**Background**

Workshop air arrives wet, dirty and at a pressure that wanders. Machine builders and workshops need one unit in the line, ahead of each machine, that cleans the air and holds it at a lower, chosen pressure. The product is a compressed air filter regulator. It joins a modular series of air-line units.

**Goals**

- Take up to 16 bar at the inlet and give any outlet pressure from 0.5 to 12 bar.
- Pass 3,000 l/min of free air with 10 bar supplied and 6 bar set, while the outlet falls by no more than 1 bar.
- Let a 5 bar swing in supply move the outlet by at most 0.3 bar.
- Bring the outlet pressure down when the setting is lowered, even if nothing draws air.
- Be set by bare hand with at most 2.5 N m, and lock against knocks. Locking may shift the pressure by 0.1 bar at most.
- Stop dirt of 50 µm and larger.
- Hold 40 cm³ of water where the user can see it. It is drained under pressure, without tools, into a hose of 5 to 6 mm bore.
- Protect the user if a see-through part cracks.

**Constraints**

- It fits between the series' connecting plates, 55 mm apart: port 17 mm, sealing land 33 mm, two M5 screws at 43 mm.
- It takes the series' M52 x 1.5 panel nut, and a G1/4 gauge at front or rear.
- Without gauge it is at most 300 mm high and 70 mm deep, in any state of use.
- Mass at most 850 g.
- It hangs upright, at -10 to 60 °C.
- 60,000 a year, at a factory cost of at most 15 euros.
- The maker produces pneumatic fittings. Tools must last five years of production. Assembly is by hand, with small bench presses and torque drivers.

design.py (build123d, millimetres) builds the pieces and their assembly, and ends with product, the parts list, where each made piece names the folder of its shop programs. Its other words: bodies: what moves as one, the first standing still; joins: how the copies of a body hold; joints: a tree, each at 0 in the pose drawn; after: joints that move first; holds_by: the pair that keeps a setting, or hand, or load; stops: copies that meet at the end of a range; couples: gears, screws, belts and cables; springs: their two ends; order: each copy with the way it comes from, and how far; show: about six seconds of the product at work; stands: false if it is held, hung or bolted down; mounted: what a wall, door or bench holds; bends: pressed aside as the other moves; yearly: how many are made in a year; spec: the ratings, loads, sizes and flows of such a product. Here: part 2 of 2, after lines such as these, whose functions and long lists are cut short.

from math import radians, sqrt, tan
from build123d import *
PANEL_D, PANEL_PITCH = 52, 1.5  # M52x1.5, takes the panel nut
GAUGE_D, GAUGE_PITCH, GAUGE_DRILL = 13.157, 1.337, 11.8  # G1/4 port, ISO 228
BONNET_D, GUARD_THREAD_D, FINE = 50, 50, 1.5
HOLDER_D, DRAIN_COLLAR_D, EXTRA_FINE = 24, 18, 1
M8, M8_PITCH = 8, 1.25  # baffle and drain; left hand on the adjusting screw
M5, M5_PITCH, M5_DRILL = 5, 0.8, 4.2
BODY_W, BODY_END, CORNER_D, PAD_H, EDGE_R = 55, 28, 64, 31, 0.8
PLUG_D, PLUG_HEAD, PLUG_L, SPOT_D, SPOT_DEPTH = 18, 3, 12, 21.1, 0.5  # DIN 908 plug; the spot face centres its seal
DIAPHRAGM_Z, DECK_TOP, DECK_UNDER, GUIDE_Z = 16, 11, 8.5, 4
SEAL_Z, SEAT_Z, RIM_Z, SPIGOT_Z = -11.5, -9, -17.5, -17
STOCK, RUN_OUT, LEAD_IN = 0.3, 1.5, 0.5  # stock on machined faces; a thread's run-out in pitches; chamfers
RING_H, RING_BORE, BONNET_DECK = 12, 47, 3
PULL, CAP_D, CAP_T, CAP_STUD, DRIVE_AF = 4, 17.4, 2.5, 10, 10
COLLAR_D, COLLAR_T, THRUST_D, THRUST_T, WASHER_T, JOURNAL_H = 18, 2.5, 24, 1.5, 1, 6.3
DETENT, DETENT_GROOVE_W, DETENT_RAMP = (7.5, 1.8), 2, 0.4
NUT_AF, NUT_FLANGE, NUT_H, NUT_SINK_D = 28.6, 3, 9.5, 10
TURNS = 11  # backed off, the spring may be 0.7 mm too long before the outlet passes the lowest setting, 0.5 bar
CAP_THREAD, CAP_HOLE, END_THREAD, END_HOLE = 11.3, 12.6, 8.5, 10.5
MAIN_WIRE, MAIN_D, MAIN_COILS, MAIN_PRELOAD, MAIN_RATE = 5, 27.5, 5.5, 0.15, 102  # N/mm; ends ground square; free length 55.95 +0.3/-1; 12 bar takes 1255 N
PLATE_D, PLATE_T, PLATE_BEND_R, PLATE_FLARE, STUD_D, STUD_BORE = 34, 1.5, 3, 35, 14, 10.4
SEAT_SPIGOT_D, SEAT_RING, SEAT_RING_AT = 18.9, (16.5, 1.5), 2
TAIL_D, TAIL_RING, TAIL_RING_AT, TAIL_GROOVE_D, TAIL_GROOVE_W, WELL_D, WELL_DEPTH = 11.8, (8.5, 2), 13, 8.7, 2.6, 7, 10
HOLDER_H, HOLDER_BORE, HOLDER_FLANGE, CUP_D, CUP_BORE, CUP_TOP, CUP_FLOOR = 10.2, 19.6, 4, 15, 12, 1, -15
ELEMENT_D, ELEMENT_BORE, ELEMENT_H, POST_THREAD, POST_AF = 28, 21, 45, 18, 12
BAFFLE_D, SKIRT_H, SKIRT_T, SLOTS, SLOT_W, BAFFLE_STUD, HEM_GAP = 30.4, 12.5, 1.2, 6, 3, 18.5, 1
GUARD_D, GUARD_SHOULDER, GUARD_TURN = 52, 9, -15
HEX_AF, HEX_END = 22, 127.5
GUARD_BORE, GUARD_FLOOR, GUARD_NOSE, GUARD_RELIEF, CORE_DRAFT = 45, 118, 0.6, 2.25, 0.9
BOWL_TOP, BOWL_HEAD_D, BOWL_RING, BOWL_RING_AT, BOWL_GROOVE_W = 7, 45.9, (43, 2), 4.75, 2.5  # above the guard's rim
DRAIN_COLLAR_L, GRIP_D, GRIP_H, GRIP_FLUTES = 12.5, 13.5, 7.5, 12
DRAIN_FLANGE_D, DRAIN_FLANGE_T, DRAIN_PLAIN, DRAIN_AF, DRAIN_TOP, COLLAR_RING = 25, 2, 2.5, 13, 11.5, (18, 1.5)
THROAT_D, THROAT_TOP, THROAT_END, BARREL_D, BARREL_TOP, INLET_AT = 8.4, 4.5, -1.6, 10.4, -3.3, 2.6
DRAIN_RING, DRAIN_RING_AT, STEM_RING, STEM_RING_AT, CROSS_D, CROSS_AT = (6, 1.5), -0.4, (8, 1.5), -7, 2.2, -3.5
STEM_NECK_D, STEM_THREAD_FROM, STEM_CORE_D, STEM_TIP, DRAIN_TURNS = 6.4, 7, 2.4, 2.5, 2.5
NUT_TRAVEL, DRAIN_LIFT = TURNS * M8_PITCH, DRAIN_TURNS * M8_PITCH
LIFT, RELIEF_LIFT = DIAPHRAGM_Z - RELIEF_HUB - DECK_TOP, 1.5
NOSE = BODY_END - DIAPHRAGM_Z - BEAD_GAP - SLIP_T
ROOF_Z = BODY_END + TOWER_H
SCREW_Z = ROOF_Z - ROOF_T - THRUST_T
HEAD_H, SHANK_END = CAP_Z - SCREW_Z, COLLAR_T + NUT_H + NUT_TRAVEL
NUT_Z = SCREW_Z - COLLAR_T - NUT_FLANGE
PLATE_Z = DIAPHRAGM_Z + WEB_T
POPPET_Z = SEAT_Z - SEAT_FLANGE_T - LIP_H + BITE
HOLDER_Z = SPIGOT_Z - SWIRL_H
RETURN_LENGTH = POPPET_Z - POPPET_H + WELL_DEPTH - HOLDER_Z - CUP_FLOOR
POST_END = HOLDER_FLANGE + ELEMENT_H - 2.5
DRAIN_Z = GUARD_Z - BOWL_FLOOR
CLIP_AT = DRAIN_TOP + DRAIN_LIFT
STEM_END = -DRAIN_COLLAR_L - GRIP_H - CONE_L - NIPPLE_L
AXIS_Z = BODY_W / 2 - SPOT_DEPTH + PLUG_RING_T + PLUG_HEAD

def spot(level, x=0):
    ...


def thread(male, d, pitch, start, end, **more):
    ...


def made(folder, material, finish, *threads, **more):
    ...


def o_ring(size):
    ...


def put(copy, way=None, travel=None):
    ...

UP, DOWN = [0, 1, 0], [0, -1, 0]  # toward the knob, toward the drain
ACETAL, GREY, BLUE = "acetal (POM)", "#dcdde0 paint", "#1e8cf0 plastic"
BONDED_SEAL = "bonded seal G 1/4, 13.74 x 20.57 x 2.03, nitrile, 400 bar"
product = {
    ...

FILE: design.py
    "pieces": {
        "Body": made("body", "aluminium A380", GREY,
                     thread(False, BONNET_D, FINE, BODY_END, DIAPHRAGM_Z + RUN_OUT * FINE), thread(False, GUARD_THREAD_D, FINE, -BODY_END, RIM_Z - RUN_OUT * FINE),
                     thread(False, HOLDER_D, EXTRA_FINE, SPIGOT_Z, SEAT_Z - RUN_OUT)),
        "Bonnet": made("bonnet", "PA6-GF30", "black plastic", thread(True, BONNET_D, FINE, -NOSE, 0), thread(True, PANEL_D, PANEL_PITCH, RING_H, 1.5)),
        "Knob": made("knob", ACETAL, BLUE),
        "Stop cap": made("stop_cap", ACETAL, BLUE, thread(True, M5, M5_PITCH, -CAP_STUD, 0)),
        "Adjusting screw": made("adjusting_screw", "cold-heading steel C10C", "zinc steel",
                                thread(True, M8, M8_PITCH, -SHANK_END, -COLLAR_T - M8_PITCH, left=True), thread(False, M5, M5_PITCH, HEAD_H, HEAD_H - CAP_THREAD)),
        "Adjusting nut": made("adjusting_nut", "brass C260", "brass", thread(False, M8, M8_PITCH, NUT_FLANGE, NUT_FLANGE - NUT_H, left=True)),
        "Main spring": made("main_spring", "spring steel", "blackened steel"),
        "Spring plate": made("spring_plate", "structural steel S355", "zinc steel"),
        "Diaphragm": made("diaphragm", "rubber NBR", "black rubber"),
        "Diaphragm ply": made("diaphragm_ply", "PET", "white fabric", set=True, flexible=True),  # woven polyester
        "Slip ring": made("slip_ring", ACETAL, "white plastic"),
        "Relief seat": made("relief_seat", ACETAL, "white plastic", set=True),
        "Valve seat": made("valve_seat", "brass C360", "brass"),
        "Valve pin": made("valve_pin", "stainless steel 303", "stainless steel"),
        "Poppet": made("poppet", "brass C360", "brass"),
        "Poppet face": made("poppet_face", "rubber NBR", "black rubber"),
        "Return spring": made("return_spring", "stainless steel 304", "stainless steel"),
        "Swirl disc": made("swirl_disc", ACETAL, "black plastic"),
        "Filter holder": made("filter_holder", ACETAL, "black plastic",
                              thread(True, HOLDER_D, EXTRA_FINE, HOLDER_H, 0), thread(False, M8, M8_PITCH, -POST_END, POST_THREAD - POST_END)),
        "Baffle": made("baffle", ACETAL, "black plastic", thread(True, M8, M8_PITCH, BAFFLE_STUD, 1.5)),
        "Bowl": made("bowl", "PC", "clear"),
        "Guard": made("guard", "aluminium A380", GREY, thread(True, GUARD_THREAD_D, FINE, -GUARD_NOSE, GUARD_RELIEF - GUARD_SHOULDER),
                      thread(False, DRAIN_COLLAR_D, EXTRA_FINE, -HEX_END, -GUARD_FLOOR)),
        "Drain collar": made("drain_collar", ACETAL, "black plastic",
                             thread(True, DRAIN_COLLAR_D, EXTRA_FINE, -DRAIN_COLLAR_L, -DRAIN_PLAIN), thread(False, M8, M8_PITCH, DRAIN_TOP, THROAT_TOP)),
        "Drain stem": made("drain_stem", ACETAL, BLUE, thread(True, M8, M8_PITCH, CLIP_AT, STEM_THREAD_FROM)),
        "Filter element": {"bought": "porous filter element, sintered PE 40 micron, 28 x 21 x 45", "material": "HDPE", "finish": "white plastic", "grams": 5},
        "Gauge plug": {"bought": "screw plug DIN908 G1/4, steel, hexagon socket 6", "material": "mild steel S235", "finish": "zinc steel", "grams": 16.1,
                       "threads": [thread(True, GAUGE_D, GAUGE_PITCH, -RUN_OUT * GAUGE_PITCH, -PLUG_L)]},
        "Plug ring": {"bought": BONDED_SEAL, "material": "zinc steel", "finish": "zinc steel", "grams": 2},
        "Plug ring lip": {"bought": BONDED_SEAL, "material": "rubber NBR", "finish": "black rubber", "grams": 0.15},
        "Thrust washer": {"bought": "PTFE-faced steel thrust washer ISO 6525, 12 x 24 x 1.5", "material": "PTFE", "finish": "dark grey plastic", "grams": 3.6},
        "End washer": {"bought": "large or penny washer ISO7093 M4, 12 x 1, zinc steel", "material": "mild steel S235", "finish": "zinc steel", "grams": 0.8},
        "End screw": {"bought": "ISO7380 M4x8"},
        "Drain clip": {"bought": "DIN6799 5", "material": "stainless spring steel 301", "finish": "stainless steel"},
        "Detent ring": o_ring(DETENT),
        "Seat O-ring": o_ring(SEAT_RING),
        "Poppet O-ring": o_ring(TAIL_RING),
        "Bowl O-ring": o_ring(BOWL_RING),
        "Collar O-ring": o_ring(COLLAR_RING),
        "Drain O-ring": o_ring(DRAIN_RING),
        "Stem O-ring": o_ring(STEM_RING),
    },
    "bodies": {
        "frame": ["Body-1"],
        "screw": ["Adjusting screw-1", "Stop cap-1", "Detent ring-1", "End washer-1", "End screw-1"],
        "knob": ["Knob-1"],
        "nut": ["Adjusting nut-1"],
        "poppet": ["Poppet-1", "Poppet face-1", "Valve pin-1", "Poppet O-ring-1"],
        "plates": ["Relief seat-1", "Spring plate-1"],
        "drain": ["Drain stem-1", "Drain O-ring-1", "Stem O-ring-1", "Drain clip-1"],
    },
    # The end screw also has anaerobic compound in its thread
    "joins": [["Poppet face-1", "Poppet-1", "overmould"], ["Valve pin-1", "Poppet-1", "press"],
              ["Relief seat-1", "Spring plate-1", "stake"], ["Diaphragm-1", "Diaphragm ply-1", "overmould"]],
    "joints": [
        {"name": "adjust", "type": "hinge", "on": "frame", "moves": "screw", "at": spot(SCREW_Z), "axis": DOWN, "range": [0, 360 * TURNS],
         "after": {"pull": PULL}, "holds_by": ["Knob-1", "Bonnet-1"]},
        {"name": "pull", "type": "slide", "on": "screw", "moves": "knob", "at": spot(ROOF_Z), "axis": UP, "range": [0, PULL], "holds_by": ["Detent ring-1", "Knob-1"]},
        {"name": "set", "type": "slide", "on": "frame", "moves": "nut", "at": spot(NUT_Z), "axis": DOWN, "range": [0, NUT_TRAVEL]},
        # The set spring opens the valve, knob in or out, and outlet air under the diaphragm carries the spring and lets it shut
        {"name": "valve", "type": "slide", "on": "frame", "moves": "poppet", "at": spot(POPPET_Z), "axis": DOWN, "range": [0, LIFT],
         "after": {"pull": PULL, "adjust": 180 * TURNS}, "holds_by": "load"},
        # The plates hang in the diaphragm and only rest on the pin's tip
        {"name": "relieve", "type": "slide", "on": "poppet", "moves": "plates", "at": spot(DIAPHRAGM_Z), "axis": UP, "range": [0, RELIEF_LIFT], "holds_by": "load"},
        {"name": "drain", "type": "screw", "on": "frame", "moves": "drain", "at": spot(DRAIN_Z), "axis": DOWN, "pitch": M8_PITCH, "range": [0, 360 * DRAIN_TURNS],
         "holds_by": ["Stem O-ring-1", "Drain collar-1"]},
    ],
    "couples": [{"follows": "set", "drive": "adjust", "ratio": M8_PITCH / 360, "left": True, "between": ["Adjusting nut-1", "Adjusting screw-1"]}],
    "stops": [
        {"joint": "pull", "at": 0, "between": ["Knob-1", "Bonnet-1"]},
        {"joint": "pull", "at": PULL, "between": ["Knob-1", "Stop cap-1"]},
        {"joint": "set", "at": 0, "between": ["Adjusting nut-1", "Adjusting screw-1"]},
        {"joint": "set", "at": NUT_TRAVEL, "between": ["Adjusting nut-1", "End washer-1"]},
        {"joint": "valve", "at": 0, "between": ["Poppet face-1", "Valve seat-1"]},
        {"joint": "valve", "at": LIFT, "between": ["Relief seat-1", "Body-1"]},
        {"joint": "relieve", "at": 0, "between": ["Relief seat-1", "Valve pin-1"]},
        {"joint": "relieve", "at": RELIEF_LIFT, "between": ["Spring plate-1", "Bonnet-1"]},
        {"joint": "drain", "at": 0, "between": ["Drain stem-1", "Drain collar-1"]},
        {"joint": "drain", "at": 360 * DRAIN_TURNS, "between": ["Drain clip-1", "Drain collar-1"]},
    ],
    "springs": [
        {"copy": "Main spring-1", "from": ["plates", spot(PLATE_Z + PLATE_T)], "to": ["nut", spot(NUT_Z)]},
        {"copy": "Return spring-1", "from": ["frame", spot(HOLDER_Z + CUP_FLOOR)], "to": ["poppet", spot(HOLDER_Z + CUP_FLOOR + RETURN_LENGTH)]},
    ],
    # The diaphragm's middle is clamped between the plates and moves with them
    "bends": [[layer, plate] for layer in ("Diaphragm-1", "Diaphragm ply-1") for plate in ("Spring plate-1", "Relief seat-1")],
    # Adjusting thread, thrust washer, slip ring's top, the guard's thread in the body and the sealing O-rings are greased as they go in (lithium soap, mineral oil); the detent ring stays dry
    "order": [
        put("Body-1"), {"put": ["Plug ring-1", "Plug ring lip-1"], "from": [0, 0, -1], "travel": 5}, put("Gauge plug-1", [0, 0, -1], 15),
        {"group": "seat", "steps": [put("Valve seat-1"), put("Seat O-ring-1", UP, 6)]}, put("@seat", DOWN, 25),
        # The rubber face is moulded on to the poppet, not laid on
        {"group": "poppet", "steps": [put("Poppet-1"), put("Poppet face-1", UP, 5), put("Valve pin-1", UP, 10), put("Poppet O-ring-1", DOWN, 8)]},
        {"group": "holder", "steps": [put("Filter holder-1"), put("Swirl disc-1", UP, 15), put("Return spring-1", UP, 25), put("@poppet", UP, 20)]},
        put("@holder", DOWN, 50), put("Filter element-1", DOWN, 40), put("Baffle-1", DOWN, 22),
        {"group": "web", "steps": [put("Diaphragm ply-1"), put("Diaphragm-1", DOWN, 5)]},  # moulded on, too
        {"group": "diaphragm", "steps": [put("@web"), put("Spring plate-1", UP, 12), put("Relief seat-1", DOWN, 12)]},
        put("@diaphragm", UP, 20), put("Slip ring-1", UP, 15), put("Main spring-1", UP, 15),
        {"group": "screw", "steps": [put("Adjusting screw-1"), put("Adjusting nut-1", DOWN, 30), put("End washer-1", DOWN, 5), put("End screw-1", DOWN, 12),
                                     put("Thrust washer-1", UP, 25)]},
        put("@screw", UP, 25), put("Bonnet-1", UP, 85), put("Detent ring-1", UP, 15), put("Knob-1", UP, 65), put("Stop cap-1", UP, 15),
        {"group": "stem", "steps": [put("Drain stem-1"), put("Stem O-ring-1", UP, 28), put("Drain O-ring-1", UP, 22)]},
        {"group": "drain", "steps": [put("Drain collar-1"), put("@stem", DOWN, 35), put("Drain clip-1", [-1, 0, 0], 10), put("Collar O-ring-1", DOWN, 30)]},
        {"group": "bowl", "steps": [put("Bowl-1"), put("Bowl O-ring-1", UP, 8), put("Guard-1", DOWN, 130), put("@drain", UP, 155)]},
        put("@bowl", DOWN, 75),
    ],
    "show": [
        {"move": {"pull": PULL}, "seconds": 0.6},
        {"move": {"adjust": 180 * TURNS, "valve": LIFT}, "seconds": 2.6},
        {"move": {"pull": 0, "valve": 0}, "seconds": 0.8},
        {"move": {"drain": 360 * DRAIN_TURNS}, "seconds": 1},
        {"move": {"drain": 0}, "seconds": 1},
    ],
    "stands": False,
    "mounted": ["Body-1"],
    "spec": {
        "size": [BODY_W, 262, AXIS_Z + BODY_W / 2],
        "grams": 720,
        "mates": [["Body-1", "G1/4 port", [0, 0, AXIS_Z + BODY_W / 2], [0, 0, 1]], ["Bonnet-1", "M52x1.5"]],
        "work": [{"drive": "adjust", "by": "hand", "out": "set", "travel": NUT_TRAVEL, "newtons": MAIN_RATE * (MAIN_PRELOAD + NUT_TRAVEL)}],
        "loads": [{"in": "Bowl-1", "bar": 16}, {"in": "Body-1", "bar": 16}, {"joint": "pull", "newtons": 40}, {"joint": "adjust", "newton_metres": 2.5}],
        "flows": [  # in use a gauge or a second plug shuts the front port
            {"of": "air", "bar": 16, "in": spot(0, -25), "out": spot(0, 25), "open": {"valve": LIFT}, "shut": {"valve": 0}, "bore": 8},
            {"of": "water", "bar": 16, "in": spot(-110), "out": spot(DRAIN_Z + STEM_END + 1), "open": {"drain": 360 * DRAIN_TURNS}, "shut": {"drain": 0}, "bore": 2},
        ],
    },
}
